**Product**
A child-height waiter robot on wheels, with a head and two arms that hold one serving tray out in front. It follows a magnetic strip on the floor, stops at a table, speaks, and waits until the guest has taken the tray.

**Who needs it**
Family restaurants that want help carrying food and a figure children enjoy. They buy from dealers, who install it, repair it on site with hand tools and order it in the restaurant's colours. We expect 200 a year.

**What it must do**
- Carry 5 kg on a 440 x 290 mm tray, 550 to 750 mm above the floor.
- Know by itself when the tray has gone.
- Travel at 0.5 m/s or more.
- Run five hours on a charge; recharge by cable within eight.
- Let staff choose the table on the robot.

**Where it works**
- Level indoor floors, dry or freshly mopped, with lips up to 3 mm.
- Strip 50 mm wide and 1 mm thick.
- Humid air, spilled soup, damp cloths.

**Limits**
- Height 1,200 mm, width 750 mm, length 1,000 mm.
- Whatever stands near the floor fits in 650 x 650 mm, so that it can park between chairs.
- Mass 60 kg.

**Safety**
- Stays upright when a guest leans on the front edge of the tray holder with 100 N, or pushes the head with 100 N from ahead or from the side.
- Stops for people, feet and furniture in its path.
- Has an emergency stop to IEC 60947-5-5. Releasing it must not start the robot.

**Service**
- A dealer can reach battery, wheels and electronics without laying the robot down.

## Design

**A tall figure on a small foot**

The shove on the head decides the base. The pieces add up to about 53 kg. I work with 52 kg, or 510 N, and the robot mustn't come out lighter: at 45 kg, about 95 N from the side would tip it. The hand pushes about 1.05 m up, so 100 N makes 105 N m. To resist that, the weight needs 105 / 510 = 0.206 m of base on the far side.

Three wheels would always touch the floor, which is tempting. But with two 150 mm wheels 0.206 m behind the mass, a single front castor inside the 650 mm limit touches at best 0.30 m ahead. The half base beside the mass is then 295 x 300 / 506 = 175 mm, which holds only 85 N. I choose four castors with two driven wheels between them.

The castors stand well out and still swivel inside the skirt. Beyond them the 5 mm steel bottom plate carries ten acetal skids 8 mm above the floor, and an eleventh sits at the nose, 13 mm up. In normal running they touch nothing; under a hard push the robot leans on them. The outermost skids stand at 296 mm, since at 256 mm they would hold only about 100 N from the side, with no margin. The skirt bulges to 309 mm on each side to cover the plate there.

Two of the skids stand 286 mm behind the axis, on a tongue of the plate that two standoffs tie to the battery's deck. Without them the robot would tip back at 80 to 90 N after it has been rolled backward, because its castors then point forward.

The battery lies behind the axis, on a 10 mm steel deck, against the weight of the tray.

**Grip on a mopped floor**

Six wheels on a rigid frame would leave the driven ones hanging over the first hollow. So each drive unit slides on two posts, 10 mm down and 8 mm up, under two long springs. Each spring is 106 mm free and 72 mm fitted at 1.27 N/mm, which gives 43 N. With the unit's own 31 N, a wheel presses with 117 N, and a drop of 10 mm under both wheels costs only 25 N of that. An 8 mm anti-roll bar joins the two units, because springs this soft would do little against leaning. If one wheel drops alone, the bar takes another 12 N per mm, so that wheel hangs free at about 8 mm.

Each driven wheel has a 60 W brushless motor and a 40:1 planetary gearbox. Torque is 0.19 x 40 x 0.85 = 6.5 N m, and 75 rpm on a 150 mm wheel gives 0.59 m/s. The hardest duty is a 3 mm lip. The front castors carry about 220 N with a full tray, and a 50 mm wheel needs 0.54 of its load to climb 3 mm. That makes 120 N, or 4.5 N m a wheel, so the motors are strong enough.

Grip isn't. At a friction of 0.6 both wheels pass 140 N; on a wet floor, at 0.3, they pass 70 N. Castors of 75 mm would still ask for 94 N and need more room to swivel, so I keep the small ones.

The axle runs in two 6202 bearings, so the gearbox shaft carries no weight. The wheel's middle lies within the width of the outer bearing, so there is hardly any overhang.

**Holding the tray, and knowing it has gone**

The arms don't need to move, so they have no motors. The question is what they hang on. A guest leaning on the front edge pushes 572 mm ahead of the shoulders. With meal, holder and arms, that comes to about 100 N m. Hung on the drum, each arm would put some 600 N into a 4 mm plastic wall through an 80 mm stub, and the wall would creep. Instead a 40 x 40 x 2 mm aluminium mast rises from the top deck and carries a steel crossbar. The mast sees 100,000 / 3,540 = 28 MPa, low even beside a weld, where 6061-T6 yields at about 105 MPa. Inside each arm a 25 mm square steel tube takes the load, and the folded sheet round it is only a cover.

The hands hold a stainless Gastronorm pan, 530 x 325 x 65 mm. It is a standard piece, it catches small spills, and its 500 x 295 mm opening takes the tray. I could weigh the whole pan, but then every hand on its rim would read as food. So a 20 kg load cell under the pan carries only a platform inside it, through a post that passes clear through the floor. An empty 330 g tray is 1.6 % of the cell's range, enough to see. Four rubber feet hang 4.7 mm above the pan's floor and land only under an overload.

**Shells that swell**

Skirt, drum and head are large, hollow and curved. At 200 a year I don't want injection tools of that size, and sheet forming suits neither the drum, which is deeper than it is wide, nor the ball of the head. Rotational moulding in nylon gives each as one closed shape, which is then trimmed open and painted in the restaurant's colour.

Nylon takes up moisture and grows by about 0.7 %, or 4 mm over the drum's height, while head and arms stand on the mast. So drum and skirt carry no load from arms or head. They float on shoulder screws, the arm stubs pass through oversize holes, the collar and back panel have slots, and a foam ring closes the gap round the head.

The other processes follow from the shapes. Decks, brackets and arm covers are laser-cut sheet, folded where needed. The collar and the visor are formed sheet. Posts, pillars and axles are turned. The hands have a different shape on every side, so they are printed in PETG, with metal inserts for the screws.

**Power, leads and senses**

A 25.6 V, 20 Ah pack holds 512 Wh. The emergency stop drops a relay that cuts the drives and leaves the logic alive; only the start button brings the drives back. A plugged-in charger drops the relay too.

A guide sensor reads the strip 95 mm ahead of the axle, and a tag reader finds the tables. One ultrasonic sensor looks ahead from the drum and one from under the pan. Range sensors sit under the pan's front corners, and a ribbon switch runs along its front edge. Six leads climb the mast; five of them go on through the arm tubes. All five unplug at the board, and two of them also under the pan.

**Building it and getting back in**

Castors, battery and drive units go on the bottom plate first, then pillars, decks and mast. The drum and skirt come down over the finished frame and are screwed from the side. Arms, pan, collar and head follow, and the back panel closes the drum.

For service the dealer takes off the back panel, which opens on the electronics. With three more screws out, the skirt slides up the drum and hangs on two screws put back in the panel's inserts. Battery, wheels and castors are then in reach with the robot standing.

**Against the brief**

- Payload: 5 kg is met on paper. With a guest leaning on one corner, an arm tube sees about 61 MPa, and its steel yields at 235 MPa. The printed hands are to be load-tested.
- Tray: met; it sits 652 mm up.
- Tray detection: to be tested with real crockery.
- Table choice: met, by a touch screen on the back. Following the strip is to be tested.
- Speech: a voice module drives a 3 inch loudspeaker behind the back panel's grille. It faces away from the guest, so whether it is heard in a full restaurant is to be tested.
- Speed: met, 0.59 m/s.
- Running time: 512 Wh at an estimated mean of 70 W gives 7.3 h; to be tested.
- Charging: met, about 3 h with a separate 7 A charger.
- Size: met, 1,070 mm high, 644 mm wide and 906 mm long. The foot takes 631 x 590 mm with its screw heads.
- Mass: met, about 53 kg by estimate.
- Lips: 3 mm should pass on a dry floor (120 N needed, 140 N there; to be tested) and is missed on a wet one. From rest on wet tile, anything over 1 mm stops it. Stronger springs must press the driven wheels harder; how hard, and what that costs against leaning, has to be worked out.
- Leaning on the front edge: met by estimate; to be tested. With a full tray the rear castors just begin to lift at 100 N. The robot then leans 10 / 142 = 0.07 rad, until the driven wheels hang at the end of their travel and no longer push it up. There, before any skid touches, the front castors hold (510 x 0.151 - 50 x 0.30) / 0.45 = 138 N.
- Push from the side: met by estimate, at about 110 N; to be tested. Upright it would be 510 x 0.282 / 1.05 = 137 N. Leaning, the near driven wheel bears the load of both, 2 x 117 = 234 N, inside the skids. That leaves (234 x 0.2 + 276 x 0.282) / 1.05 = 119 N, and the lean itself takes up to 9 N more. With the stronger springs this has to be worked out again.
- Push from ahead: met by estimate; to be tested, with a sudden push too. Trailing castors hold about 104 N alone. After the robot has been rolled backward they point the other way, and it rocks back at 80 to 90 N onto the rear skids. By then it leans 8 / (286 - 179) = 0.075 rad. The mass, close to the axis and about 0.3 m up, has moved back 22 mm, so the skids hold 510 x (0.286 - 0.022) / 1.05 = 128 N. With the castors trailing it leans further before they touch, and they hold about 120 N.
- Push from behind: not asked for, but a slanting push of about 72 N can tip it with a full tray and blocked wheels. The foot is narrow in front; the 650 mm limit would let it grow there. The front skids must use that room, as far as this push demands.
- Obstacles: people and furniture are covered, to be tested. Feet are missed: one below the lower sensor's beam isn't seen, and the skirt has no bumper. The skirt needs range sensors low across its whole front and a contact strip along its hem; whether they stop it in time is to be tested. The strip alone can't: at full speed, 58 kg with a full tray run on by 58 x 0.59² / (2 x 140) = 72 mm after a touch, and twice that on a wet floor.
- Emergency stop: met, by a latching button to IEC 60947-5-5. Releasing it leaves the relay open until someone presses start.
- Spills and humid air: the collar has a seal and a drain, and the shells have room to swell; to be tested.
- Service and colours: met, though the visor must be cut off its tape to change the board behind it.

There is no parking brake. The drivers short the motor windings, which serves on level floors only.

The stronger springs, the wider front skids and the foot sensing aren't in the model that follows yet, and I won't release it until they are.

design.py (build123d, millimetres) builds the pieces and their assembly, and ends with product, the parts list, where each made piece names the folder of its shop programs. Its other words: bodies: what moves as one, the first standing still; joins: how the copies of a body hold; joints: a tree, each at 0 in the pose drawn; stops: copies that meet at the end of a range; couples: gears, screws, belts and cables; rolls: how it runs on the floor; springs: their two ends; cables: drawn only; order: each copy with the way it comes from, and how far; show: about six seconds of the product at work; along: threaded on before the wire is fixed; carries: the load of its use; yearly: how many are made in a year; spec: the ratings, loads, sizes and flows of such a product; drives: what moves each axis; tools: tool points with their payload; unit: two parts of one bought reducer or screw. Part 1 of 4:

FILE: design.py
"""Tray-carrying waiter robot that follows a magnetic floor strip. Forward is -y; left is the robot's own left, +x."""
import functools
import math

from build123d import *


UP = (Align.CENTER, Align.CENTER, Align.MIN)
DOWN = (Align.CENTER, Align.CENTER, Align.MAX)
SIDES = (1, -1)
CLEAR = {3: 3.4, 4: 4.5, 5: 5.5, 6: 6.6, 8: 9}  # ISO 273 clearance holes
PITCH = {3: 0.5, 4: 0.7, 5: 0.8, 6: 1, 8: 1.25}

# Skirt: a bell with a wheel arch on each side
SKIRT_Z, SKIRT_WALL, SKIRT_FLOOR = 25, 4, 6
BELL_FRONT, BELL_SIDE, BELL_WAIST_Z, BELL_RISE, BELL_FULL = 276, 288, 60, 262, 2.2
BELL_REAR = 308
ARCH_HALF, ARCH_Y, ARCH_Z, ARCH_R, ARCH_RISE, ARCH_FULL, ARCH_BLEND = 309, 70, 132, 164, 172, 3.6, 5
SKIRT_RINGS = range(0, 60, 4)  # the loft's rings, in degrees above the hem
SKIRT_CROWN, SKIRT_CROWN_R, SKIRT_H = 285, 130, 260  # the loft's last ring, and the flat top below it
SKIRT_GAP = 1.5  # with its three screws and the back panel off, the skirt slides up the body, and hangs on two screws put back in the panel's middle inserts
SKIRT_TAB_X, SKIRT_TAB_Y = 301, 299  # a tab in each arch and one at the rear

# Body: a drum, a shoulder cone that leans forward, and on it a collar that flares toward the back
BODY_R, BODY_WALL, BODY_Z, BODY_FLOOR = 210, 4, 178, 6
CHEST_Z, CHEST_CURVE = 610, 1000  # above this height the drum curves in
NECK_Y, NECK_Z, NECK_TILT = -9, 805, 11
SHOULDER_CONE = ((154, 0), (192, -38), (226, -82))  # radius and height of three points of its arc
CREASE_R = 8
COLLAR_FOOT_R, COLLAR_HALF, COLLAR_LONG, COLLAR_H, COLLAR_Y, COLLAR_T, COLLAR_EDGE_R = 152, 163, 171, 22.3, 17, 2.5, 3.5
COLLAR_SCREWS, COLLAR_SCREW_R, COLLAR_SCREW_Y, LID_T = 8, 136, 6, 2
COLLAR_SLIDE = 1  # the standoffs move outward in slots of collar and lid as the nylon takes up moisture
LID_HOLE_D, LID_HOLE_Y = 184, 36  # moisture makes the nylon body up to 4 mm taller, while the head stands on the mast
NECK_SEAL_BORE, NECK_SEAL_T, NECK_SEAL_D = 148, 25, LID_HOLE_D + 2  # a foam ring between head, lid and collar
BODY_TOP_HOLE, COLLAR_HOLE, WEEP_HOLE, LID_LIFT = 230, 140, 4, 20
LID_Z = COLLAR_T + LID_LIFT
SONAR_Z, SONAR_PITCH, SONAR_HOLE = 308, 26, 12
SHOULDER_Z, STUB_D, STUB_WALL, STUB_IN = 697, 80, 2, 196
STUB_HOLE, STUB_HOLE_Z = 89, SHOULDER_Z - 2  # the hole rises by 3 mm as the nylon takes up moisture
STUB_RING_D, STUB_RING_WALL, STUB_RING_L = 84, 1.8, 5
HATCH_W, HATCH_H, HATCH_R, HATCH_Z = 190, 300, 15, 445  # opens on both decks
INSERT_HOLE, INSERT_L = 5, 4  # heat-set M4

# Head
HEAD_Z, HEAD_R, HEAD_RISE, HEAD_WALL, HEAD_FLAT = 940, 139, 130, 3, 122
VISOR_TILT, VISOR_HALF, VISOR_UP, VISOR_DOWN, VISOR_TIP_R = 14, 126, 68, 66, 7
VISOR_T, VISOR_LAP, VISOR_GLUE = 2, 8, 0.8  # the foam tape under the visor shears as the nylon head swells
EYE_X, EYE_Y, EYE_Z, EYE_PITCH = 44, -62, 944, 8

# Arms, about the shoulder's axis
ARM_X, ARM_HALF, ARM_TAPER, ARM_T, ARM_FIT = 284, 37, 1.5, 1.5, 0.2
ARM_TOP = ((-224, -4), (-107, 0), (0, 46), (47, 38), (47, -56))  # the top strip's outside: cap, crease, crown, rear corner, lower end
ARM_TOP_R = (1.5, 30, 12)  # inside radii at crease, crown and rear corner
ARM_BELLY = ((45, -56), (-110, -82), (-224, -68))
CAP_Y, CAP_DEEP = -236, 12
SIDE_SCREW_Y, SIDE_SCREW_PITCH = -219, 44  # two screws hold the outer side to the cap
WRIST_DROP = 36

# Hands, about the middle of the arm's end cap
WRIST = ((0, 29), (-4, 29), (-18, 23), (-34, 20), (-110, 20))  # length and radius
PALM_X, PALM_Y, PALM_Z, HAND_WALL = -22, -157, 28, 3
PALM_ROWS = ((-47, 20, 18, 36), (-40, 23, 31, 61), (-26, 25, 44, 84), (-6, 18, 53, 90), (14, 5, 58, 81), (PALM_Z, 0, 59, 78))  # height, shift to the rear, half width, half length
PALM_RINGS = ((46, 61, 1.5), (27, 34, 3), (19, 22, 6))  # half width, half length, height

# Pan: EN 631 GN 1/1, 65 deep, with a turned-down rim, a stacking band and a tapered wall below it
PAN_L, PAN_W, PAN_DEEP, PAN_T, PAN_RIM, PAN_RIM_R = 530, 325, 65, 0.8, 15, 8
PAN_CORNER_R, PAN_FLOOR_R, PAN_LIP_R, PAN_HEM, PAN_BAND, PAN_TAPER = 48, 15, 3.2, 4, 24, 12
PAN_Y, PAN_Z = -424.5, 680
PAN_SCREW_Y, PAN_SCREW_PITCH, PAN_SCREW_Z = -401, 68, 664
TRIM_OUT, TRIM_IN, TRIM_UP, TRIM_DOWN, TRIM_END_Y = 2.5, 3.5, 1.5, 8, -473
CORNER_LEG, CORNER_SENSOR, CORNER_SENSOR_X, CORNER_SENSOR_BACK = 30, (24, 10, 20), 251, 1  # a range sensor looks ahead from under each corner guard
EDGE_SWITCH = (11, 3)  # height and thickness of the ribbon switch on the front trim

# What it carries
TRAY_L, TRAY_W, TRAY_H, TRAY_T, TRAY_CHAMFER, TRAY_SLOPE = 440, 290, 19, 2, (34, 68), 12
DISH = ((-190, -119), (18, -119), (26, -36), (80, -4), (80, 119), (-190, 119))
DISH_WELLS = (((-178, 8), (-116, 8), (-84, 36), (-84, 107), (-178, 107)),
              ((-178, -107), (-14, -107), (-116, -34), (-130, -4), (-178, -4)),
              ((-72, 107), (-72, 28), (-110, -16), (6, -100), (14, -28), (68, 4), (68, 107)))
DISH_H, BOWL_AT, BOWL_R, BOWL_H = 24, (80, -76), 57, 74

# Chassis. It stands on four castors that swivel inside the hem; the sprung wheels between them take nearly half of its weight.
# An anti-roll bar joins the wheels, and under a hard push it leans on skids at the hem. The battery and its steel deck lie behind, against the pan's load.
AXLE_Y, TRACK, WHEEL_D = -30, 400, 150
FRONT_CASTOR, REAR_CASTOR, CASTOR_ROOM = (98, -195), (124, 202), 53
PLATE_T, PLATE_HALF, WHEEL_NOTCH, SENSOR_WINDOW, SENSOR_WINDOW_Y = 5, 170, 136, 86, 10
PLATE_Z = SKIRT_Z - PLATE_T
PRONG_Y, PLATE_TONGUE = -224, (55, 301)
FRONT_WING, REAR_WING = ((220, -184), (253, -140), (270, AXLE_Y - WHEEL_NOTCH / 2)), ((306, AXLE_Y + WHEEL_NOTCH / 2), (306, 110), (275, 180), (256, 194))  # the hem rests on these
SKID_D, SKID_H, SKID_SEAT, SKID_SINK, SKID_EDGE, SKID_WASHER_T = 20, 12, 3.5, 13, 1, 1.6  # 8 mm off the floor, the nose's 13
SKIDS, NOSE_SKID = [(s * x, y) for s in SIDES for x, y in ((171, -188), (254, -109), (296, 48), (259, 179), (42, 286))], (0, -255)
CASTOR_DECK_T = 10
CASTOR_DECK = ((80, -150), (80, -66), (128, -66), (128, -145), (132, -153), (132, -220), (122, -230), (50, -230), (10, -262))  # half of a U, open toward the axle
BATTERY_DECK = ((130, 52), (130, 150), (158, 166), (158, 228), (90, 268))  # half of it
FRONT_POSTS, REAR_POSTS = ([(s * 115, y) for s in SIDES for y in ys] for ys in ((-78, -128), (75, 138)))
TAIL_POSTS = [(s * 42, 255) for s in SIDES]  # they tie the plate's tongue, with the rear skids, to the battery deck
PILLAR_L, PILLAR_AF, PILLAR_STUD, PILLAR_TAP, PILLARS = 180, 13, 16, 15, [(x * 140, y * 122) for x in SIDES for y in SIDES]
DECK_R, DECK_T = 200, 5
DECK_WINDOW, DECK_WINDOWS = 70, [(0, -60), *((s * 105, -15) for s in SIDES)]  # they lighten the middle deck over the motors
MIDDLE_Z = SKIRT_Z + PILLAR_L
TOP_Z = MIDDLE_Z + DECK_T + PILLAR_L
MIDDLE, TOP = MIDDLE_Z + DECK_T, TOP_Z + DECK_T  # the decks' upper faces
GUIDE_Y, TAG_Y, BATTERY_WAY_Y = -125, -86, 20
GROMMET_HOLE, MIDDLE_GROMMETS, TOP_GROMMETS = 30, (*((x, BATTERY_WAY_Y) for x in (50, -50, 0)), (-55, GUIDE_Y)), ((45, 85), (-55, GUIDE_Y))
SONAR_NOTCH = (40, 30)  # the body's sonar and its lead pass the top deck here
TAB_T, TAB_W, TAB_ANGLES, TAB_SCREWS, TAB_SCREW_Z = 6, 20, (30, 150, 210, 330), (17, 35), 188
TAB_GAP, SHELL_HOLE = 3, 6.5  # the tabs stand clear of the mouldings, which slide on shoulder screws and so take up their own scatter
TAB_R = BODY_R - BODY_WALL - TAB_GAP
LEAD_CLIP_X, LEAD_CLIP_Y = 52, AXLE_Y - 35

# Drive units: along the axle, from the middle of the robot
ENCODER_X, MOTOR_X, GEARBOX_X, CARRIAGE_X = 22, 40, 95, 147
MOTOR_D, MOTOR_SHAFT, MOTOR_KEY, MOTOR_FLANGE, GEAR_RATIO = 57, 8, 2, 8, 40
GEAR_SQUARE, GEAR_PCD, GEAR_PILOT, GEAR_SHAFT, GEAR_KEY, PILOT_L = 60, 70, 40, 12, 4, 3  # 60 mm planetary gearbox flange
CARRIAGE_T, CARRIAGE_L, CARRIAGE_H = 26, 156, 62
HOUSING_X = CARRIAGE_X + CARRIAGE_T
HOUSING_FLANGE_D, HOUSING_FLANGE_T, HOUSING_D, HOUSING_LIP_D = 82, 6, 46, 30
BEARING_BORE, BEARING_D, BEARING_W, BEARING_RING, SPACER_L = 15, 35, 11, 21.4, 6  # 6202
CLIP_T, CLIP_GROOVE_D, CLIP_GROOVE_W = 1.5, 37, 1.6  # DIN 472, 35 x 1.5
BEARING_X = (HOUSING_X + 3, HOUSING_X + 3 + BEARING_W + SPACER_L)
HUB_X = BEARING_X[1] + BEARING_W + SPACER_L
HUB_L, HUB_BOSS_D, HUB_RIM_T, TREAD_T, TREAD_W, TREAD_EDGE_R = 16, 34, 6, 7, 36, 3
RIM_GROOVE_W, RIM_GROOVE_PITCH, RIM_KEY_DEEP, RIM_PEG_D, RIM_PEGS = 4, 22, 2, 8, 12  # the tread fills two grooves and a row of blind holes in the rim
AXLE_HEAD_D, AXLE_HEAD_L, AXLE_SOCKET, AXLE_TAP, SLIP, TIGHT, LEAD_IN = 20, 24, 20, 16, 0.04, 0.01, 0.5
KEY_W, KEY_L, KEY_IN_SHAFT, KEY_IN_HUB = 5, 12, 3, 2.3  # DIN 6885 A 5 x 5 x 12
POST_D, POST_Y, POST_TAP, BUSH_D, BUSH_L, BUSH_FLANGE = 12, 52, 12, 14, 15, 1
DROOP, BUMP = 10, 8  # the wheels follow the foot and the crest of a 1:12 ramp
POST_PLAY, POST_FLATS, POST_FLATS_L, SPIGOT_D, SPIGOT_L, POST_WASHER_T = 0.2, 10, 12, 8, 4, 2  # the spigots sit in holes that are reamed in one jig
POST_X = CARRIAGE_X + CARRIAGE_T / 2
SPRING_D, SPRING_WIRE, SPRING_COILS, SPRING_FREE, SPRING_FITTED = 20, 1.8, 14, 106, 72  # 1.3 N/mm, 43 N each; washers on top add to it
SPRING_Z = WHEEL_D / 2 + CARRIAGE_H / 2 + BUSH_FLANGE
RETAINER_D, RETAINER_SLEEVE, RETAINER_T, E_CLIP_D, E_CLIP_T = 24, 15, 3, 9, 1.1
E_CLIP_Z = SPRING_Z + SPRING_FITTED + RETAINER_T
BUFFER_D, BUFFER_BORE, BUFFER_T = 20, POST_D - 0.5, WHEEL_D / 2 - CARRIAGE_H / 2 - BUSH_FLANGE - DROOP - SKIRT_Z
BAR_D, BAR_R, BAR_Y = 8, 20, -178  # the anti-roll bar: 12 N for each mm that one wheel stands above the other
BAR_SLEEVE_D, BAR_SLEEVE_L, BAR_SLEEVE_GRIP = 14, 12, 0.5  # its ends lie in rubber, in the carriages
BAR_CLAMP, BAR_CLAMP_X, BAR_CLAMP_PITCH = (30, 37, 13.5), 100, 20  # half of a pipe clamp DIN 3015-1, group 1a

# Mast and arm frames
MAST, TUBE_WALL, TUBE_R, FLANGE_W, FLANGE_T, FLANGE_PITCH, VENT_HOLE = 40, 2, 3, 90, 6, 64, 24
MAST_PIN_D, MAST_PIN_L, MAST_PINS = 5, 12, [(0, s * 34) for s in SIDES]  # they clock both flanges, so that the stubs stand in the middle of their holes
ARM_TUBE, ROOT_IN, ROOT_BOLTS, ROOT_HOLE, SLEEVE_WALL, SLEEVE_TAP, WELD_CHAMFER = 25, 42, (60, 100), 12, 1.8, 24, 1.2
LEAD_HOLE, PLUG_HOLE, ARM_GROMMET_Y, ARM_GROMMET_HOLE = 14, 16, 25, 18  # a four-pin JST XH plug passes the last two
CROSSBAR_L, CROSSBAR_WALL, CROSSBAR_R, SEAT_T, MAST_CLIP_Z = 240, 3, 4, 6, 560
CROSSBAR_Z = SHOULDER_Z - ARM_TUBE / 2 - MAST / 2
SEAT_Z = CROSSBAR_Z - MAST / 2 - SEAT_T
MAST_L = SEAT_Z - TOP - 2 * FLANGE_T
NECK_D, NECK_L, NECK_FLANGE_D, NECK_FLANGE_T, NECK_SCREWS = 40, 105, 84, 4, [(a * 26, b * 15) for a in SIDES for b in SIDES]
STEM_D, STEM_WALL, STEM_SCREW_Z, ACCESS_HOLE = 35, 4, 765, 16  # one screw, driven through a hole in the back, clocks the head's stem and draws it against the neck tube
NECK_LEAD, NECK_HOLE, CLINCH_HOLE = (0, 29), 10, 6.4  # the nylon floor of the head keeps the lead off the metal
NECK_FOOT_Z = CROSSBAR_Z + MAST / 2
NECK_FLANGE_Z = HEAD_Z - HEAD_FLAT - NECK_FLANGE_T
ARM_TUBE_START, ARM_TUBE_BEND_Y, ARM_TUBE_END, ARM_TUBE_R, ARM_TUBE_ANGLE = 16, -30, -385, 75, 25
HAND_SCREW_Y, HAND_SCREW_SEAT, HAND_SCREW_PILOT, HAND_INSERT_HOLE = -335, 17, 3.3, 6
LUG, LUG_L, LUG_Y = 10, 14, (-45, -205, -110)  # two under the top strip, one on the belly

# Under the pan. The load cell alone carries the platform, on a riser that passes clear through a grommet in the pan's floor.
CARRIER_T, CARRIER_W, CARRIER_LEG_W, CARRIER_LEG_Z, CARRIER_FLANGE, CARRIER_FLANGE_L = 2.5, 130, 100, -6, 32, 490
CARRIER_GAP, CARRIER_SLOT, CARRIER_SCREW_Z = 5, 20, 634
CARRIER_TAPER = (70, 10)  # the flanges' ends: length, and depth at the tip
CELL_L, CELL_W, CELL_H, CELL_SCREW_X, CELL_SCREW_Y, CELL_SOCKET, CELL_PLUG_L = 130, 30, 22, 53, 7.5, 6.5, 43
SHIM_L, SHIM_T, RISER_D, RISER_L, RISER_WAY, PAN_HOLE = 24, 2, 26, 40, 32, 40
CARRIER_TOP = -PAN_DEEP - CARRIER_GAP
CELL_Z = PAN_Z + CARRIER_TOP - CARRIER_T - SHIM_T - CELL_H
SHIELD_L, SHIELD_T, SHIELD_LIFT, SHIELD_SLOPE, SHIELD_GAP, SHIELD_SCREWS = 260, 2, 30, 60, 3, (200, 90)  # it hides the carrier's corners from the body's sonar

# In the pan: the platform, whose four feet hang 5 mm above the floor and land only under an overload
PLATFORM, PLATFORM_T = (440, 260), 2.5
FOOT_H, FOOT_SEAT, FOOT_PITCH, PAD_H, PAD_PITCH = 25, 5.6, (400, 200), 4, (300, 180)
PLATFORM_Z = CELL_Z + CELL_H + RISER_L
TRAY_Z = PLATFORM_Z + PLATFORM_T + PAD_H

# Electrics
BATTERY, BATTERY_Y, STRAP_PITCH, STRAP_W, STRAP_T, STRAP_FOOT = (210, 164, 85), 160, 84, 20, 2.5, 22  # it slides out to the rear
BATTERY_PLUG, CHARGE_PLUG, PLUG_IN, PLUG_GRIP, PLUG_AT = (15.5, 8, 16), (10, 5, 14), 7, 0.05, (-67, 60)  # Amass XT60 and XT30, one in each side of the pack
BATTERY_STOP_X, BATTERY_STOP_H, STRAP_PLAY, STRAP_GAP, STRAP_PAD = 92, 22, 0.4, 5.5, 8
SENSOR_TRAY, SENSOR_TRAY_Y, SENSOR_TRAY_T, SENSOR_TRAY_SCREWS = (208, 160), -60, 3, (190, 140)
GUIDE, TAG = (160, 30, 12), (60, 36, 12)
DRIVER, DRIVER_AT, DRIVER_EAR, EAR_T = (78, 60, 25), (75, 105), 45, 3
SONAR_EAR, SONAR_CASE, SONAR_HORN, GASKET_T = 28, (46, 22, 8), (10, 7), 3  # the transducers end flush with the body's outside
SONAR_Y = BODY_WALL + GASKET_T + SONAR_CASE[2] - BODY_R
BRACKET_T, BRACKET_FOOT, BRACKET_SCREW = 3, 30, 20
RAIL_X, RAIL_Y, RAIL_L, RAIL_W, RAIL_H = 122, 0, 220, 35, 7.5  # EN 60715
RAIL_UNITS = {"fuse": (-99, 18), "breaker": (-81, 18), "relay": (-54, 36), "drive plus": (-27, 18), "minus": (-9, 18), "logic plus": (9, 18),
              "12 V": (27, 18), "5 V": (45, 18), "logic fuse": (63, 18), "charge fuse": (81, 18), "diode": (99, 18)}  # place and width
BLOCKS, BLOCK_TERMINALS = ("drive plus", "minus", "logic plus"), (29, 40)  # each block is one potential, with two rows of terminals a side
UNIT_L, UNIT_SHOULDER, UNIT_H, UNIT_TERMINAL = 90, 46, 66, 35
BOARD, BOARD_X, BOARD_T, BOARD_SCREWS, BOARD_LIFT = (90, 150), -120, 1.6, (80, 140), 10
BOARD_CORNER, BOARD_SCREW_HOLE, BOARD_POSTS = 3, 3.2, [*((a * BOARD_SCREWS[0] / 2, b * BOARD_SCREWS[1] / 2) for a in SIDES for b in SIDES), (24, 0), (-24, 0)]
BOARD_SOCKETS = (("guide", "tag", "right corner", "left corner", "pan sonar", "load cell", "eyes", "battery", "12 V"), ("front sonar", "edge", "drives", "voice", "screen", "start", "charge", "coil", "stop"))
SOCKET_X, SOCKET_PITCH = 37, 14
VOICE, VOICE_Y, VOICE_SCREW = (60, 40, 12), -140, 25
SPEAKER, SPEAKER_CUT, SPEAKER_PITCH, SPEAKER_Y, SPEAKER_Z = 78, 73, 63, 194, 448
EYE_BOARD, EYE_LIFT, EYE_SCREW, EYE_BRACKET_W, EYE_BRACKET_T, EYE_FOOT = (150, 66), 25, 25, 68, 3, 40
PANEL_T, PANEL_ANGLE, PANEL_H, PANEL_SCREW_ANGLE, PANEL_SCREW_Z = 2, 33, HATCH_H + 24, 30, 135
PANEL_SLIDE = 1.5  # the screws move away from the panel's middle, in slots under their heads, as the nylon takes up moisture
SCREEN, SCREEN_CUT, SCREEN_Z, SCREEN_SCREW = (70, 104, 5), (58, 78), 544, 46
SCREEN_SEAT_T, SCREEN_GASKET, SCREEN_GASKET_T, SCREEN_REBATE = 2.5, (66, 86), 1.5, 1  # a flat seat on the rolled panel; the screen squeezes its gasket by a third
GRILLE_HOLE, GRILLE_PITCH = 4, 9
STOP_AT, KEY_AT, METER_AT, START_AT, CHARGE_AT = (20, 690), (-20, 690), (0, 690), (0, 726), (-19, SPEAKER_Z)  # angle and height on the back
SWITCH_HOLE, FITTING_HOLE = 22.3, 16.2
PANEL_SCREWS = [(a * PANEL_SCREW_ANGLE, HATCH_Z + z * PANEL_SCREW_Z) for a in SIDES for z in (1, 0, -1)]
BODY_HOLES = [*((SONAR_HOLE, 180, SONAR_Z + s * SONAR_PITCH / 2) for s in SIDES), *((SHELL_HOLE, a, TAB_SCREW_Z) for a in TAB_ANGLES), (ACCESS_HOLE, 0, STEM_SCREW_Z),
              *((INSERT_HOLE, *at) for at in PANEL_SCREWS), *((SWITCH_HOLE, *at) for at in (STOP_AT, KEY_AT, METER_AT)), (FITTING_HOLE, *START_AT)]

# Swivel castor
CASTOR_D = 50  # wheel diameter
CASTOR_W = 20  # tread width
CASTOR_H = 70  # total height, floor to plate top
CASTOR_PL = 60  # plate length
CASTOR_PW = 60  # plate width
CASTOR_PT = 2  # plate thickness
CASTOR_HX = 48  # bolt holes apart, along the plate's length
CASTOR_HY = 48  # bolt holes apart, along its width
CASTOR_HOLE = 6.2  # bolt hole
CASTOR_OFF = 23  # axle behind the swivel axis
CASTOR_HUB = 25  # hub length, between the fork's legs
CASTOR_AXLE = 6  # axle bolt
CASTOR_T = 2  # fork sheet thickness
CASTOR_RACE = 40  # diameter of the swivel bearing
CASTOR_RH = 8  # height of the swivel bearing

BATTERY_Z = CASTOR_H + CASTOR_DECK_T
BAR_Z = BATTERY_Z + BAR_CLAMP[2]

# Nylon P-clip
P_CLIP_D, P_CLIP_W, P_CLIP_T, P_CLIP_BEND, P_CLIP_HOLE, P_CLIP_SCREW, P_CLIP_END = 8, 10, 1.2, 1, 4.4, 12, 5
MAST_CLIP_D, MAST_CLIP_SCREW = 12, 14
MAST_CLIP_X = -MAST_CLIP_SCREW / 2


def bent_line(points, radii, shift=0):
    """A line with rounded corners, moved to its right by shift."""
    points = [Vector(p) for p in points]
    normals = [(b - a).normalized().rotate(Axis.Z, -90) for a, b in zip(points, points[1:])]
    moves = [normals[0], *((a + b) / (1 + a.dot(b)) for a, b in zip(normals, normals[1:])), normals[-1]]
    radii = [r + shift * math.copysign(1, a.cross(b).Z) for r, a, b in zip(radii, normals, normals[1:])]
    with BuildLine() as line:
        FilletPolyline(*(p + m * shift for p, m in zip(points, moves)), radius=radii)
    return line.wire()


def ends(line):
    return sorted((line @ 0, line @ 1), key=lambda p: p.X)


def between_lines(a, b):
    with BuildSketch() as band:
        with BuildLine():
            add([a, b])
            for p, q in zip(ends(a), ends(b)):
                Line(p, q)
        make_face()
    return band.sketch


def folded(t, *points):
    """The section of sheet of thickness t folded along a centre line, with an inside radius of t."""
    return between_lines(*(bent_line(points, [1.5 * t] * len(points), s * t / 2) for s in SIDES))


def chamfered(profile):
    """Points (diameter, z) from points that may carry a chamfer as their third number."""
    out = []
    for k, (d, z, *size) in enumerate(profile):
        for other in (profile[k - 1], profile[(k + 1) % len(profile)]) if size else ():
            way = Vector((other[0] - d) / 2, other[1] - z).normalized() * size[0]
            out.append((d + 2 * way.X, z + way.Y))
        out += [] if size else [(d, z)]
    return out


def turned(profile):
    with BuildPart() as part:
        with BuildSketch(Plane.XZ):
            Polygon(*((d / 2, z) for d, z in chamfered(profile)), align=None)
        revolve(axis=Axis.Z)
    return part.part


def ring(outside, bore, length, edge=None):
    return [(d, z, *([edge] if edge else [])) for d, z in ((bore, 0), (outside, 0), (outside, length), (bore, length))]


def grid(dx, dy, x=0, y=0):
    return [(x + a * dx / 2, y + b * dy / 2) for a in SIDES for b in SIDES]


def pair(dx=0, dy=0):
    return [(dx, dy), (-dx, -dy)]


def holes(*patterns):
    """A sketch of round holes; each pattern is a diameter and its places."""
    with BuildSketch() as sketch:
        for d, places in patterns:
            with Locations(*places):
                Circle(d / 2)
    return sketch.sketch


def square_tube(size, wall=TUBE_WALL, corner=TUBE_R):
    with BuildSketch() as section:
        RectangleRounded(size, size, corner)
        RectangleRounded(size - 2 * wall, size - 2 * wall, corner - wall, mode=Mode.SUBTRACT)
    return section.sketch


def in_bell(x, y, z):
    plan = abs(x / BELL_SIDE) ** BELL_FULL + abs(y / (BELL_REAR if y > 0 else BELL_FRONT)) ** BELL_FULL
    return plan ** (2 / BELL_FULL) + ((z - BELL_WAIST_Z) / BELL_RISE) ** 2 < 1


def in_arch(x, y, z):
    rise = (z - ARCH_Z) / (ARCH_RISE if z > ARCH_Z else 2 * ARCH_RISE)
    return abs(x / ARCH_HALF) ** ARCH_FULL + math.hypot((y - ARCH_Y) / ARCH_R, rise) ** ARCH_FULL < 1


def skirt_point(around, up):
    """Where a ray from the middle of the moulded floor leaves the bell or the arches, which are blended."""
    a, b = math.radians(around), math.radians(up)
    x, y, z, reaches = math.sin(a) * math.cos(b), -math.cos(a) * math.cos(b), math.sin(b), []
    for inside in (in_bell, in_arch):
        reach = 0
        for step in (BELL_REAR / 2 ** k for k in range(24)):
            reach += step * inside((reach + step) * x, (reach + step) * y, SKIRT_Z - SKIRT_FLOOR + (reach + step) * z)
        reaches.append(reach)
    return Vector(x, y, z) * ((sum(reaches) + math.hypot(reaches[0] - reaches[1], ARCH_BLEND)) / 2) - Vector(0, 0, SKIRT_FLOOR)


@functools.cache
def skirt_form(inset=0):
    """The closed shape that the mould gives, or the room that lies a wall inside it."""
    angles, rings = range(150, 510, 5), []
    for up in SKIRT_RINGS:
        normals = [(skirt_point(a + 1, up) - skirt_point(a - 1, up)).cross(skirt_point(a, up + 1) - skirt_point(a, up - 1)).normalized() for a in angles]
        points = [skirt_point(a, up) - n * inset for a, n in zip(angles, normals)]
        rings.append(points if up else [Vector(p.X, p.Y, -SKIRT_FLOOR) for p in points])
    rings.append([Vector(0, inset - SKIRT_CROWN_R, SKIRT_CROWN - inset).rotate(Axis.Z, a) for a in angles])
    with BuildPart() as form:
        add(Solid.make_loft([Wire(Edge.make_spline(ring, periodic=True, parameters=list(range(len(ring) + 1)))) for ring in rings]))
        split(bisect_by=Plane.XY.offset(SKIRT_H - inset), keep=Keep.BOTTOM)
    return form.part


BODY_TABS = [Rot(0, 0, a) * Pos(0, TAB_R) for a in TAB_ANGLES]
SKIRT_TABS = [place * Rot(0, 180, 0) for place in (*(Pos(s * SKIRT_TAB_X, ARCH_Y) * Rot(0, 0, -90 * s) for s in SIDES), Pos(0, SKIRT_TAB_Y))]
TAB_THREAD = Pos(0, 0, TAB_SCREW_Z - MIDDLE_Z) * Rot(-90, 0, 0)  # on a tab's outer face; z points outward


def make_skirt():
    with BuildPart() as skirt:
        add(skirt_form())
        split(bisect_by=Plane.XY)  # the moulded floor is cut off
        add(skirt_form(SKIRT_WALL), mode=Mode.SUBTRACT)
        Cylinder(BODY_R + SKIRT_GAP, SKIRT_CROWN, align=UP, mode=Mode.SUBTRACT)
        with Locations(*(tab * TAB_THREAD for tab in SKIRT_TABS)):
            Cylinder(SHELL_HOLE / 2, 4 * SKIRT_WALL, align=UP, mode=Mode.SUBTRACT)
    return skirt.part


NECK = Pos(0, NECK_Y, NECK_Z - BODY_Z) * Rot(NECK_TILT, 0, 0)  # the foot of the collar, on the body


@functools.cache
def body_form(inset=0):
    """The closed shape that the mould gives, or the room that lies a wall inside it."""
    centre = Edge.make_three_point_arc(*SHOULDER_CONE).arc_center
    cone = [Vector(p) + (centre - Vector(p)).normalized() * inset for p in SHOULDER_CONE]
    cone[0] = Vector(centre.X + math.sqrt((cone[1] - centre).length ** 2 - (centre.Y + inset) ** 2), -inset)
    with BuildPart() as form:
        with BuildSketch(Plane(NECK * Location(Plane.YZ))):
            with BuildLine():
                ThreePointArc(*cone)
                Polyline(cone[2], (2 * BODY_R, -NECK_Z), (0, -NECK_Z), (0, cone[0].Y), cone[0])
            make_face()
        revolve(axis=Axis(Plane(NECK).origin, Plane(NECK).z_dir))
        with BuildSketch(Plane.YZ):
            with BuildLine():
                chest = CenterArc((BODY_R - CHEST_CURVE, CHEST_Z - BODY_Z), CHEST_CURVE - inset, 0, 15)
                Polyline(chest @ 1, (0, (chest @ 1).Y), (0, inset - BODY_FLOOR), (BODY_R - inset, inset - BODY_FLOOR), chest @ 0)
            make_face()
        revolve(axis=Axis.Z, mode=Mode.INTERSECT)
        between = lambda e: CHEST_Z + 50 < e.bounding_box().min.Z + BODY_Z and math.hypot((e @ 0.5).X, (e @ 0.5).Y) > BODY_R - 25
        fillet([e for e in form.edges() if between(e) and e.bounding_box().size.X > 1], CREASE_R - inset)
    return form.part


def collar_screws():
    return [(p.position.X, COLLAR_SCREW_Y + p.position.Y) for p in PolarLocations(COLLAR_SCREW_R, COLLAR_SCREWS).local_locations]


def collar_slots():
    with BuildSketch() as slots:
        with Locations((0, COLLAR_SCREW_Y)), PolarLocations(COLLAR_SCREW_R + COLLAR_SLIDE / 2, COLLAR_SCREWS):
            SlotCenterToCenter(COLLAR_SLIDE, CLEAR[4])
    return slots.sketch


def radial(angle, z, out=0):
    """A place on the body's outside, at an angle from straight behind: its z points outward, its y up."""
    lean = math.asin(max(z - CHEST_Z, 0) / CHEST_CURVE)
    return Rot(0, 0, angle) * Pos(0, BODY_R - CHEST_CURVE * (1 - math.cos(lean)), z) * Rot(90 + math.degrees(lean), 180, 0) * Pos(0, 0, out)


def make_body():
    with BuildPart() as body:
        add(body_form())
        add(body_form(BODY_WALL), mode=Mode.SUBTRACT)
        split(bisect_by=Plane.XY)  # the moulded floor is cut off
        with BuildSketch(Plane(NECK)):
            Circle(BODY_TOP_HOLE / 2)
            with Locations(*collar_screws()):
                Circle(INSERT_HOLE / 2)
        extrude(amount=2 * BODY_WALL, both=True, mode=Mode.SUBTRACT)
        with Locations((0, 0, STUB_HOLE_Z - BODY_Z)):
            Cylinder(STUB_HOLE / 2, 3 * BODY_R, rotation=(0, 90, 0), mode=Mode.SUBTRACT)
        with BuildSketch(Plane(Pos(0, 0, -BODY_Z) * radial(0, HATCH_Z))):
            RectangleRounded(HATCH_W, HATCH_H, HATCH_R)
        extrude(amount=-BODY_R / 4, mode=Mode.SUBTRACT)
        for d, angle, z in BODY_HOLES:
            with Locations(Pos(0, 0, -BODY_Z) * radial(angle, z)):
                Cylinder(d / 2, 4 * BODY_WALL, mode=Mode.SUBTRACT)
    return body.part


def collar_form(inset=0, top=COLLAR_H):
    """The collar's outside, or the tool that it is formed over."""
    with BuildPart() as form:
        for height in (inset, top):
            share, points = height / COLLAR_H, []
            for angle in range(0, 360, 15):
                way = Vector(0, 1).rotate(Axis.Z, angle)
                flare = Vector((COLLAR_HALF - COLLAR_FOOT_R) * way.X, (COLLAR_LONG - COLLAR_FOOT_R) * way.Y + COLLAR_Y)
                points.append(way * (COLLAR_FOOT_R - inset * math.hypot(1, flare.dot(way) / COLLAR_H)) + flare * share)
            with BuildSketch(Plane.XY.offset(height)):
                with BuildLine():
                    add(Edge.make_spline(points, periodic=True, parameters=list(range(len(points) + 1))))
                make_face()
        loft(ruled=True)
        fillet(form.faces().sort_by(Axis.Z)[0].edges(), COLLAR_EDGE_R - inset)
    return form.part


WEEP = (0, COLLAR_T + WEEP_HOLE - COLLAR_FOOT_R, COLLAR_T + WEEP_HOLE / 2 + 0.5)  # at the collar's lowest place


def make_collar():
    with BuildPart() as collar:
        add(collar_form())
        add(collar_form(COLLAR_T, COLLAR_H + 1), mode=Mode.SUBTRACT)
        with Locations((0, LID_HOLE_Y)):
            Hole(COLLAR_HOLE / 2)
        extrude(collar_slots(), amount=COLLAR_T, mode=Mode.SUBTRACT)
        with Locations(WEEP):
            Cylinder(WEEP_HOLE / 2, 3 * WEEP_HOLE, rotation=(90, 0, 0), align=UP, mode=Mode.SUBTRACT)
    return collar.part


def make_neck_seal():
    return turned(ring(NECK_SEAL_D, NECK_SEAL_BORE, NECK_SEAL_T))  # closed-cell foam; the head sinks into it by a quarter


def make_collar_lid():
    with BuildPart() as lid:
        with BuildSketch():
            with Locations((0, COLLAR_Y)):
                Ellipse(COLLAR_LONG, COLLAR_HALF, rotation=90)
            with Locations((0, LID_HOLE_Y)):
                Circle(LID_HOLE_D / 2, mode=Mode.SUBTRACT)  # the head nests here
            add(collar_slots(), mode=Mode.SUBTRACT)
        extrude(amount=LID_T)
    return lid.part


VISOR = Rot(90 - VISOR_TILT, 0, 0)  # from the head's centre: z looks out through the visor, y is up


def ball(inset=0):
    with BuildPart() as form:
        with BuildSketch(Plane.YZ):
            with BuildLine():
                arc = EllipticalCenterArc((0, 0), HEAD_R - inset, HEAD_RISE - inset, start_angle=-90, arc_size=180)
                Line(arc @ 1, arc @ 0)
            make_face()
        revolve(axis=Axis.Z)
    return form.part


def head_form(inset=0):
    with BuildPart() as form:
        add(ball(inset))
        split(bisect_by=Plane.XY.offset(inset - HEAD_FLAT))
    return form.part


def almond(inset=0):
    """The visor's outline, or the window that lies inside it."""
    with BuildSketch() as outline:
        for bulge, mode in ((VISOR_UP, Mode.ADD), (-VISOR_DOWN, Mode.INTERSECT)):
            radius = (VISOR_HALF ** 2 + bulge ** 2) / (2 * bulge)
            with Locations((0, bulge - radius)):
                Circle(abs(radius) - inset, mode=mode)
        fillet(outline.vertices(), VISOR_TIP_R)
    return outline.sketch


def make_head():
    with BuildPart() as head:
        add(head_form())
        add(head_form(HEAD_WALL), mode=Mode.SUBTRACT)
        with BuildSketch(Plane(VISOR)):
            add(almond(VISOR_LAP))
        extrude(amount=2 * HEAD_R, mode=Mode.SUBTRACT)
        with BuildSketch(Plane.XY.offset(-HEAD_FLAT)):
            add(holes((NECK_HOLE, [NECK_LEAD]), (CLEAR[5], NECK_SCREWS)))
        extrude(amount=HEAD_WALL + 1, mode=Mode.SUBTRACT)
    return head.part


def make_visor():
    with BuildPart() as visor:
        add(VISOR.inverse() * ball(-VISOR_GLUE - VISOR_T))
        add(VISOR.inverse() * ball(-VISOR_GLUE), mode=Mode.SUBTRACT)
        extrude(almond(), amount=2 * HEAD_R, mode=Mode.INTERSECT)
    return visor.part


def make_visor_tape():
    with BuildPart() as tape:  # laid round the window, and trimmed to the lap
        add(VISOR.inverse() * ball(-VISOR_GLUE))
        add(VISOR.inverse() * ball(), mode=Mode.SUBTRACT)
        extrude(almond(), amount=2 * HEAD_R, mode=Mode.INTERSECT)
        extrude(almond(VISOR_LAP), amount=2 * HEAD_R, mode=Mode.SUBTRACT)
    return tape.part


def arm_half(y):
    """Half of the arm's width: it narrows toward the wrist."""
    return ARM_HALF + y * math.tan(math.radians(ARM_TAPER))


def arm_top_line(inset=0):
    """The top strip's outside as seen from the side, or a line so far inside it."""
    return bent_line(ARM_TOP, (ARM_TOP_R[0], ARM_TOP_R[1] + ARM_T, ARM_TOP_R[2] + ARM_T), inset)


def arm_belly_line(inset=0):
    centre = Edge.make_three_point_arc(*ARM_BELLY).arc_center
    return Edge.make_three_point_arc(*(Vector(p) + (centre - Vector(p)).normalized() * inset for p in ARM_BELLY))


def arm_strip(line):
    with BuildPart() as strip:
        with BuildSketch(Plane.YZ):
            add(between_lines(line(0), line(ARM_T)))
        extrude(amount=2 * ARM_HALF, both=True)
        with BuildSketch():
            Polygon(*((s * arm_half(y), y) for s, y in ((1, -300), (1, 100), (-1, 100), (-1, -300))), align=None)
        extrude(amount=100, both=True, mode=Mode.INTERSECT)
    return strip.part


def arm_side_outline():
    top, belly = arm_top_line(ARM_T + ARM_FIT), arm_belly_line(ARM_T + ARM_FIT)
    rear = ARM_TOP[-1][0] - ARM_T - ARM_FIT
    with BuildSketch() as outline:
        with BuildLine():
            add(top)
            Polyline(ends(top)[1], (rear, -100), (ends(top)[0].X, -100), ends(top)[0])
        make_face()
        with Locations(belly.arc_center):
            Circle(belly.radius, mode=Mode.INTERSECT)
    return outline.sketch


SIDE_SCREWS = [(SIDE_SCREW_Y, s * SIDE_SCREW_PITCH / 2 - WRIST_DROP) for s in SIDES]


def make_arm_outer_side():
    with BuildPart() as side:
        extrude(arm_side_outline(), amount=ARM_T / 2, both=True)
        with Locations(*SIDE_SCREWS):
            Hole(CLEAR[3] / 2)
    return side.part


def make_arm_inner_side():
    with BuildPart() as side:
        with BuildSketch():
            add(arm_side_outline())
            RectangleRounded(ARM_TUBE + 0.3, ARM_TUBE + 0.3, 2, mode=Mode.SUBTRACT)
            with Locations((ARM_GROMMET_Y, 0)):  # inside the stub
                Circle(ARM_GROMMET_HOLE / 2, mode=Mode.SUBTRACT)
        extrude(amount=ARM_T / 2, both=True)
    return side.part


def arm_side_place(side):
    """A side plate, flush with the strips' edges, on the +x or the -x side of an arm."""
    return Pos(side * (ARM_HALF - ARM_T / 2), 0, 0) * Rot(0, 0, -side * ARM_TAPER) * Location(Plane.YZ)


STUB_L = ARM_X - ARM_HALF - STUB_IN


def make_shoulder_stub():
    with BuildPart() as stub:
        with BuildSketch(Plane.YZ.offset(-STUB_L)):
            Circle(STUB_D / 2)
            Circle(STUB_D / 2 - STUB_WALL, mode=Mode.SUBTRACT)
        extrude(amount=2 * STUB_L)
        split(bisect_by=Plane.YZ.rotated((0, 0, ARM_TAPER)), keep=Keep.BOTTOM)
    return stub.part


def make_shoulder_ring():
    return turned(ring(STUB_RING_D, STUB_RING_D - 2 * STUB_RING_WALL, STUB_RING_L))


def palm(inset=0):
    with BuildPart() as bowl:
        for k, (z, shift, a, b) in enumerate(PALM_ROWS):
            lift = inset * (1 if k == 0 else -1 if z == PALM_Z else 0.7 if k == 1 else 0)
            with BuildSketch(Plane((PALM_X, PALM_Y + shift, z + lift))):
                Ellipse(b - 1.2 * inset, a - 1.2 * inset, rotation=90)
        loft()
        if not inset:
            fillet(bowl.faces().sort_by(Axis.Z)[-1].edges(), 2)
    return bowl.part


@functools.cache
def make_left_hand():
    wrist_z, face = SHOULDER_Z - WRIST_DROP, PAN_L / 2 - PAN_RIM + PAN_T + CARRIER_T - ARM_X
    with BuildPart() as hand:
        add(palm())
        for a, b, height in PALM_RINGS:
            with BuildPart():
                with BuildSketch(Plane((PALM_X + 4, PALM_Y, PALM_Z - 1))):
                    Ellipse(b, a, rotation=90)
                with BuildSketch(Plane((PALM_X + 4, PALM_Y, PALM_Z + height))):
                    Ellipse(b - height - 2, a - height - 2, rotation=90)
                loft()
        with BuildSketch():
            with BuildLine():
                neck = Spline([(r, y) for y, r in WRIST[1:4]], tangents=((-1, -2), (0, -1)))
                Polyline(neck @ 1, WRIST[4][::-1], (0, WRIST[4][0]), (0, 0), WRIST[0][::-1], neck @ 0)
            make_face()
        revolve(axis=Axis.Y)
        with BuildPart(mode=Mode.SUBTRACT):  # hollow, open toward the pan
            add(palm(HAND_WALL))
            with BuildSketch(Plane.XZ):
                RectangleRounded(ARM_TUBE + 7, ARM_TUBE + 7, 6)
            extrude(amount=CAP_Y - ARM_TUBE_END, mode=Mode.SUBTRACT)  # socket for the arm's tube
            with BuildSketch(Plane.YZ):
                with Locations(*hand_screws()):
                    Circle(7)
            extrude(amount=ARM_HALF * 2, both=True, mode=Mode.SUBTRACT)  # bosses for the screws of pan and carrier
            with Locations((0, HAND_SCREW_Y - CAP_Y, 0)):
                Cylinder(8, 60, align=DOWN, mode=Mode.SUBTRACT)
        split(bisect_by=Plane.YZ.offset(face))
        with Locations((0, 0, PAN_Z - wrist_z - PAN_HEM / 2)):  # the pan's rim slides in here
            with Locations((PAN_L / 2 + 1 - ARM_X, PALM_Y, 0)):
                Box(40, 200, PAN_HEM + 2, align=(Align.MAX, Align.CENTER, Align.CENTER), mode=Mode.SUBTRACT)
        with BuildSketch(Plane.XZ):
            RectangleRounded(ARM_TUBE + 0.5, ARM_TUBE + 0.5, 2)
        extrude(amount=CAP_Y - ARM_TUBE_END + 1, mode=Mode.SUBTRACT)
        chamfer(hand.faces().sort_by(Axis.Y)[-1].inner_wires()[0].edges(), 1)
        with Locations(*(Location((face, y, z), (0, 90, 0)) for y, z in hand_screws())):  # pointed, so that they print without support
            add(turned([(0, 0), (HAND_INSERT_HOLE, 0), (HAND_INSERT_HOLE, 10), (0, 14)]), mode=Mode.SUBTRACT)
        with Locations((0, HAND_SCREW_Y - CAP_Y, -HAND_SCREW_SEAT)):
            Cylinder(CLEAR[4] / 2, HAND_SCREW_SEAT, align=UP, mode=Mode.SUBTRACT)
            Cylinder(5, 40, align=DOWN, mode=Mode.SUBTRACT)
    return hand.part


def hand_screws():
    return [(y + PAN_Y - CAP_Y, z + PAN_Z - SHOULDER_Z + WRIST_DROP) for y, z in pan_screws() + pan_screws(CARRIER_SCREW_Z)]


def make_right_hand():
    with BuildPart() as hand:
        add(mirror(make_left_hand(), Plane.YZ, mode=Mode.PRIVATE))
    return hand.part


def pan_well(grow=0):
    """The room in the pan, or what lies inside its outer face."""
    with BuildPart() as well:
        with BuildSketch():
            RectangleRounded(PAN_L - 2 * (PAN_RIM - grow), PAN_W - 2 * (PAN_RIM - grow), PAN_CORNER_R + grow)
        extrude(amount=-PAN_BAND)
        extrude(well.faces().sort_by(Axis.Z)[0], amount=PAN_DEEP - PAN_T + grow - PAN_BAND, taper=PAN_TAPER)
        fillet(well.faces().sort_by(Axis.Z)[0].edges(), PAN_FLOOR_R + grow)
    return well.part


def cell_screws(x):
    return [(x, s * CELL_SCREW_Y) for s in SIDES]

def make_pan():
    with BuildPart() as pan:
        with BuildSketch():
            RectangleRounded(PAN_L, PAN_W, PAN_RIM_R)
        extrude(amount=-PAN_HEM)
        fillet(pan.faces().sort_by(Axis.Z)[-1].edges(), 2 * PAN_T)
        with BuildPart(mode=Mode.SUBTRACT) as under_rim:
            with BuildSketch(Plane.XY.offset(-PAN_T)):
                RectangleRounded(PAN_L - 2 * PAN_T, PAN_W - 2 * PAN_T, PAN_RIM_R - PAN_T)
            extrude(amount=-PAN_DEEP)
            fillet(under_rim.faces().sort_by(Axis.Z)[-1].edges(), PAN_T)
        add(pan_well(PAN_T))
        add(pan_well(), mode=Mode.SUBTRACT)
        fillet(pan.faces().filter_by(Plane.XY).sort_by(Axis.Z)[-2].inner_wires()[0].edges(), PAN_LIP_R)
        fillet(pan.faces().filter_by(Plane.XY).sort_by(Axis.Z)[-1].inner_wires()[0].edges(), PAN_LIP_R + PAN_T)
        with BuildSketch(Plane.YZ):
            add(holes((CLEAR[5], pan_screws())))
        extrude(amount=PAN_L, both=True, mode=Mode.SUBTRACT)
        Hole(PAN_HOLE / 2)
    return pan.part


def pan_screws(z=PAN_SCREW_Z):
    return [(PAN_SCREW_Y + s * PAN_SCREW_PITCH / 2 - PAN_Y, z - PAN_Z) for s in SIDES]


def trim_section():
    """A channel over the pan's rim, whose edge lies at the origin."""
    return [(-TRIM_IN, TRIM_UP), (TRIM_OUT - 1, TRIM_UP), (TRIM_OUT, TRIM_UP - 1), (TRIM_OUT, -TRIM_DOWN), (-TRIM_IN, -TRIM_DOWN), (-TRIM_IN, -PAN_HEM - 0.1), (0.1, -PAN_HEM - 0.1), (0.1, 0.1), (-TRIM_IN, 0.1)]


FRONT_TRIM_L = PAN_L - 2 * (CORNER_LEG - TRIM_OUT)
SIDE_TRIM_L = TRIM_END_Y - (PAN_Y - PAN_W / 2 + CORNER_LEG - TRIM_OUT)


def trim(length):
    with BuildPart() as strip:
        with BuildSketch():
            Polygon(*trim_section(), align=None)
        extrude(amount=length / 2, both=True)
    return strip.part


def make_front_trim():
    return trim(FRONT_TRIM_L)


def make_side_trim():
    return trim(SIDE_TRIM_L)


def make_corner_guard():
    """About the pan's corner; the pan lies toward -x and -y."""
    def corner(grow):
        with BuildSketch() as outline:
            with Locations((-CORNER_LEG, -CORNER_LEG)):
                RectangleRounded(2 * (CORNER_LEG + grow), 2 * (CORNER_LEG + grow), PAN_RIM_R + grow)
        return outline.sketch

    with BuildPart() as guard:
        with BuildSketch(Plane.XY.offset(TRIM_UP)):
            add(corner(TRIM_OUT))
        extrude(amount=-TRIM_UP - TRIM_DOWN)
        chamfer(guard.faces().sort_by(Axis.Z)[-1].edges(), 1)
        with BuildSketch(Plane.XY.offset(-PAN_HEM - 0.2)):
            add(corner(0.2))
        extrude(amount=PAN_HEM + 0.4, mode=Mode.SUBTRACT)
        extrude(corner(-TRIM_IN), amount=2 * TRIM_UP, mode=Mode.SUBTRACT)
        with Locations((TRIM_OUT - CORNER_LEG, TRIM_OUT - CORNER_LEG, 0)):
            Box(2 * CORNER_LEG, 2 * CORNER_LEG, 40, align=(Align.MIN, Align.MIN, Align.CENTER), mode=Mode.INTERSECT)
    return guard.part


def make_arm_cap():
    half, high, back = arm_half(ARM_TOP[0][0]), (ARM_TOP[0][1] - ARM_BELLY[-1][1]) / 2, CAP_DEEP - ARM_FIT
    with BuildPart() as cap:
        for plane, reach, width in ((Plane.XZ, half, high), (Plane.YZ, high, half)):
            with BuildSketch(plane):
                add(folded(ARM_T, (ARM_T / 2 - reach, -back), (ARM_T / 2 - reach, -ARM_T / 2), (reach - ARM_T / 2, -ARM_T / 2), (reach - ARM_T / 2, -back)))
            extrude(amount=width - 2 * ARM_T, both=True)
        with BuildSketch():
            RectangleRounded(ARM_TUBE + 0.3, ARM_TUBE + 0.3, 2)
        extrude(amount=-ARM_T, mode=Mode.SUBTRACT)
    return cap.part


def make_cover_lug():
    with BuildPart() as lug:
        Box(LUG_L, LUG, LUG, align=DOWN)
        Hole(1.5)
    return lug.part


def cover_screws():
    """Where the screws pass the strips, on the outside, for an arm whose inner side is at -x; z points outward."""
    places = []
    for y, line, way in zip(LUG_Y, (arm_top_line(), arm_top_line(), arm_belly_line()), (1, 1, -1)):
        edge = next(e for e in line.edges() if e.bounding_box().min.X < y < e.bounding_box().max.X)
        point = edge.find_intersection_points(Axis((y, 0, 0), (0, 1, 0)))[0]
        along = edge.tangent_at(point)
        normal = Vector(0, -along.Y, along.X) * math.copysign(1, along.X * way)
        places.append(Location(Plane((ARM_T + LUG_L / 2 + 0.15 - arm_half(y), y, point.Y), x_dir=(1, 0, 0), z_dir=normal)))
    return places


def mirrored(place, side):
    """The same place on the left arm (1) or the right one (-1)."""
    return Pos((side - 1) * place.position.X, 0, 0) * place


def arm_cover_strip(line, screws, side):
    with BuildPart() as strip:
        add(arm_strip(line))
        with Locations(*(mirrored(place, side) for place in screws)):
            Cylinder(CLEAR[3] / 2, 3 * ARM_T, mode=Mode.SUBTRACT)
    return strip.part


def make_left_arm_top():
    return arm_cover_strip(arm_top_line, cover_screws()[:2], 1)


def make_right_arm_top():
    return arm_cover_strip(arm_top_line, cover_screws()[:2], -1)


def make_left_arm_belly():
    return arm_cover_strip(arm_belly_line, cover_screws()[2:], 1)


def make_right_arm_belly():
    return arm_cover_strip(arm_belly_line, cover_screws()[2:], -1)




def arm_tube_corners():
    run = WRIST_DROP / math.tan(math.radians(ARM_TUBE_ANGLE))
    first = ARM_TUBE_BEND_Y - ARM_TUBE_R * math.tan(math.radians(ARM_TUBE_ANGLE / 2))
    return (ARM_TUBE_START, 0), (first, 0), (first - run, -WRIST_DROP), (ARM_TUBE_END, -WRIST_DROP)


def make_arm_tube():
    with BuildPart() as tube:
        with BuildLine(Plane.YZ):
            FilletPolyline(*arm_tube_corners(), radius=ARM_TUBE_R)
        with BuildSketch(Plane.XZ.offset(-ARM_TUBE_START)):
            add(square_tube(ARM_TUBE))
        sweep()
        with Locations((0, HAND_SCREW_Y, -WRIST_DROP)):
            Cylinder(HAND_SCREW_PILOT / 2, ARM_TUBE, align=DOWN, mode=Mode.SUBTRACT)
    return tube.part


ROOT_L = ARM_X - ARM_TUBE / 2 - ROOT_IN


def sleeve_hole(size):
    """Through a tube, with a chamfer at each mouth for the weld, which is dressed flush."""
    mouth = [(0, size / 2), (ROOT_HOLE + 2 * WELD_CHAMFER, size / 2), (ROOT_HOLE, size / 2 - WELD_CHAMFER)]
    return turned([*mouth, *((d, -z) for d, z in mouth[::-1])])


def make_arm_root():
    with BuildPart() as root:
        with BuildSketch(Plane.YZ):
            add(square_tube(ARM_TUBE))
        extrude(amount=ROOT_L)
        with Locations(*((x - ROOT_IN, 0, 0) for x in ROOT_BOLTS)):
            add(sleeve_hole(ARM_TUBE), mode=Mode.SUBTRACT)
    return root.part


def make_crossbar():
    with BuildPart() as bar:
        with BuildSketch(Plane.YZ):
            add(square_tube(MAST, CROSSBAR_WALL, CROSSBAR_R))
        extrude(amount=CROSSBAR_L / 2, both=True)
        with Locations(*((s * x, 0) for x in ROOT_BOLTS for s in SIDES)):
            add(sleeve_hole(MAST), mode=Mode.SUBTRACT)
    return bar.part


def make_root_sleeve():
    return turned(ring(ROOT_HOLE, ROOT_HOLE - 2 * SLEEVE_WALL, ARM_TUBE))


def make_crossbar_sleeve():
    core = round(8 - PITCH[8], 1)  # tapped M8 from above
    return turned([(core, 0), (ROOT_HOLE, 0), (ROOT_HOLE, MAST), (8, MAST), (8, MAST - SLEEVE_TAP), (core, MAST - SLEEVE_TAP)])


STEM_L, STEM_Y = NECK_FLANGE_Z - NECK_FOOT_Z, (NECK_D - STEM_D) / 2 - TUBE_WALL


def neck_piece(d, wall, length, hole):
    with BuildPart() as tube:
        add(turned(ring(d, d - 2 * wall, length)))
        with Locations((0, 0, STEM_SCREW_Z - NECK_FOOT_Z)):
            Cylinder(hole / 2, d, rotation=(-90, 0, 0), align=UP, mode=Mode.SUBTRACT)
    return tube.part


def make_neck_tube():
    return neck_piece(NECK_D, TUBE_WALL, NECK_L, CLEAR[6])


def make_neck_stem():
    return neck_piece(STEM_D, STEM_WALL, STEM_L, 6)


def make_neck_flange():
    with BuildPart() as flange:
        Cylinder(NECK_FLANGE_D / 2, NECK_FLANGE_T, align=UP)
        extrude(holes((LEAD_HOLE, [NECK_LEAD]), (CLEAR[5], NECK_SCREWS)), amount=NECK_FLANGE_T, mode=Mode.SUBTRACT)
    return flange.part


def square_flange(t):
    with BuildPart() as flange:
        with BuildSketch():
            RectangleRounded(FLANGE_W, FLANGE_W, 8)
            add(holes((CLEAR[8], grid(FLANGE_PITCH, FLANGE_PITCH)), (MAST_PIN_D, MAST_PINS), (VENT_HOLE, [(0, 0)])), mode=Mode.SUBTRACT)
        extrude(amount=t)
    return flange.part


def make_mast_flange():
    return square_flange(FLANGE_T)


def make_crossbar_seat():
    return square_flange(SEAT_T)


def make_mast():
    with BuildPart() as mast:
        extrude(square_tube(MAST), amount=MAST_L)
        with Locations((MAST_CLIP_X + MAST_CLIP_SCREW, 0, MAST_CLIP_Z - TOP - FLANGE_T)):
            Cylinder(HAND_SCREW_PILOT / 2, MAST, rotation=(-90, 0, 0), align=UP, mode=Mode.SUBTRACT)
    return mast.part


CASTORS = [(s * x, y) for x, y in (FRONT_CASTOR, REAR_CASTOR) for s in SIDES]
POSTS = [(s * POST_X, AXLE_Y + s * e * POST_Y) for s in SIDES for e in SIDES]
STRAP_HOLE_X, STOP_HOLE = BATTERY[0] / 2 + STRAP_FOOT - 7, STRAP_FOOT - 7
BATTERY_STOPS = [*((s * BATTERY_STOP_X, -1) for s in SIDES), (0, 1)]  # x, and the end of the battery
BATTERY_HOLES = [*grid(2 * STRAP_HOLE_X, STRAP_PITCH, y=BATTERY_Y), *((x, BATTERY_Y + end * (BATTERY[1] / 2 + STOP_HOLE)) for x, end in BATTERY_STOPS)]
SENSOR_TRAY_HOLES = grid(*SENSOR_TRAY_SCREWS, y=SENSOR_TRAY_Y)
BAR_CLAMP_HOLES = grid(2 * BAR_CLAMP_X, BAR_CLAMP_PITCH, y=BAR_Y)


def tab_screws(tabs):
    return [tuple((tab * Pos(0, -back)).position)[:2] for tab in tabs for back in TAB_SCREWS]


def symmetric_plate(half, t, *patterns):
    with BuildPart() as plate:
        with BuildSketch() as outline:
            Polygon(*half, *((-x, y) for x, y in half[::-1]), align=None)
            fillet(outline.vertices(), 5)
            add(holes(*patterns), mode=Mode.SUBTRACT)
        extrude(amount=t, dir=(0, 0, 1))
    return plate.part


def make_bottom_plate():
    prong, front, rear = FRONT_CASTOR[0] + CASTOR_ROOM, FRONT_CASTOR[1] + CASTOR_ROOM, REAR_CASTOR[1] - CASTOR_ROOM
    tongue, tail = PLATE_TONGUE
    half = [(SENSOR_WINDOW, SENSOR_WINDOW_Y), (SENSOR_WINDOW, front), (prong, front), (prong, PRONG_Y), *FRONT_WING,
            *((PLATE_HALF, AXLE_Y - s * WHEEL_NOTCH / 2) for s in SIDES), *REAR_WING, (PLATE_HALF, rear), (tongue, rear), (tongue, tail)]
    return symmetric_plate(half, PLATE_T, (CLEAR[8], PILLARS), (SPIGOT_D, POSTS), (CLEAR[6], FRONT_POSTS + REAR_POSTS + TAIL_POSTS), (CLEAR[5], tab_screws(SKIRT_TABS)), (4, SENSOR_TRAY_HOLES), (6, SKIDS))


SKID = [(CLEAR[6], 0), (SKID_D, 0), (SKID_D, SKID_H, SKID_EDGE), (SKID_SINK, SKID_H), (SKID_SINK, SKID_SEAT), (CLEAR[6], SKID_SEAT)]


def make_skid():
    return turned(SKID)


def castor_holes(castors):
    return [p for x, y in castors for p in grid(CASTOR_HY, CASTOR_HX, x, y)]


def make_castor_deck():
    return symmetric_plate(CASTOR_DECK, CASTOR_DECK_T, (6, [*FRONT_POSTS, NOSE_SKID, *BAR_CLAMP_HOLES, *castor_holes(CASTORS[:2])]))


def make_battery_deck():
    return symmetric_plate(BATTERY_DECK, CASTOR_DECK_T, (6, REAR_POSTS + TAIL_POSTS + castor_holes(CASTORS[2:])), (5, BATTERY_HOLES))


def make_pillar():
    with BuildPart() as pillar:
        with BuildSketch():
            RegularPolygon(PILLAR_AF / 2, 6, major_radius=False)
        extrude(amount=PILLAR_L)
        add(turned([(0, PILLAR_L), *PILLAR_STUD_PROFILE, (0, PILLAR_L + PILLAR_STUD)]))
        add(tapped_hole(8, PILLAR_TAP), mode=Mode.SUBTRACT)
    return pillar.part
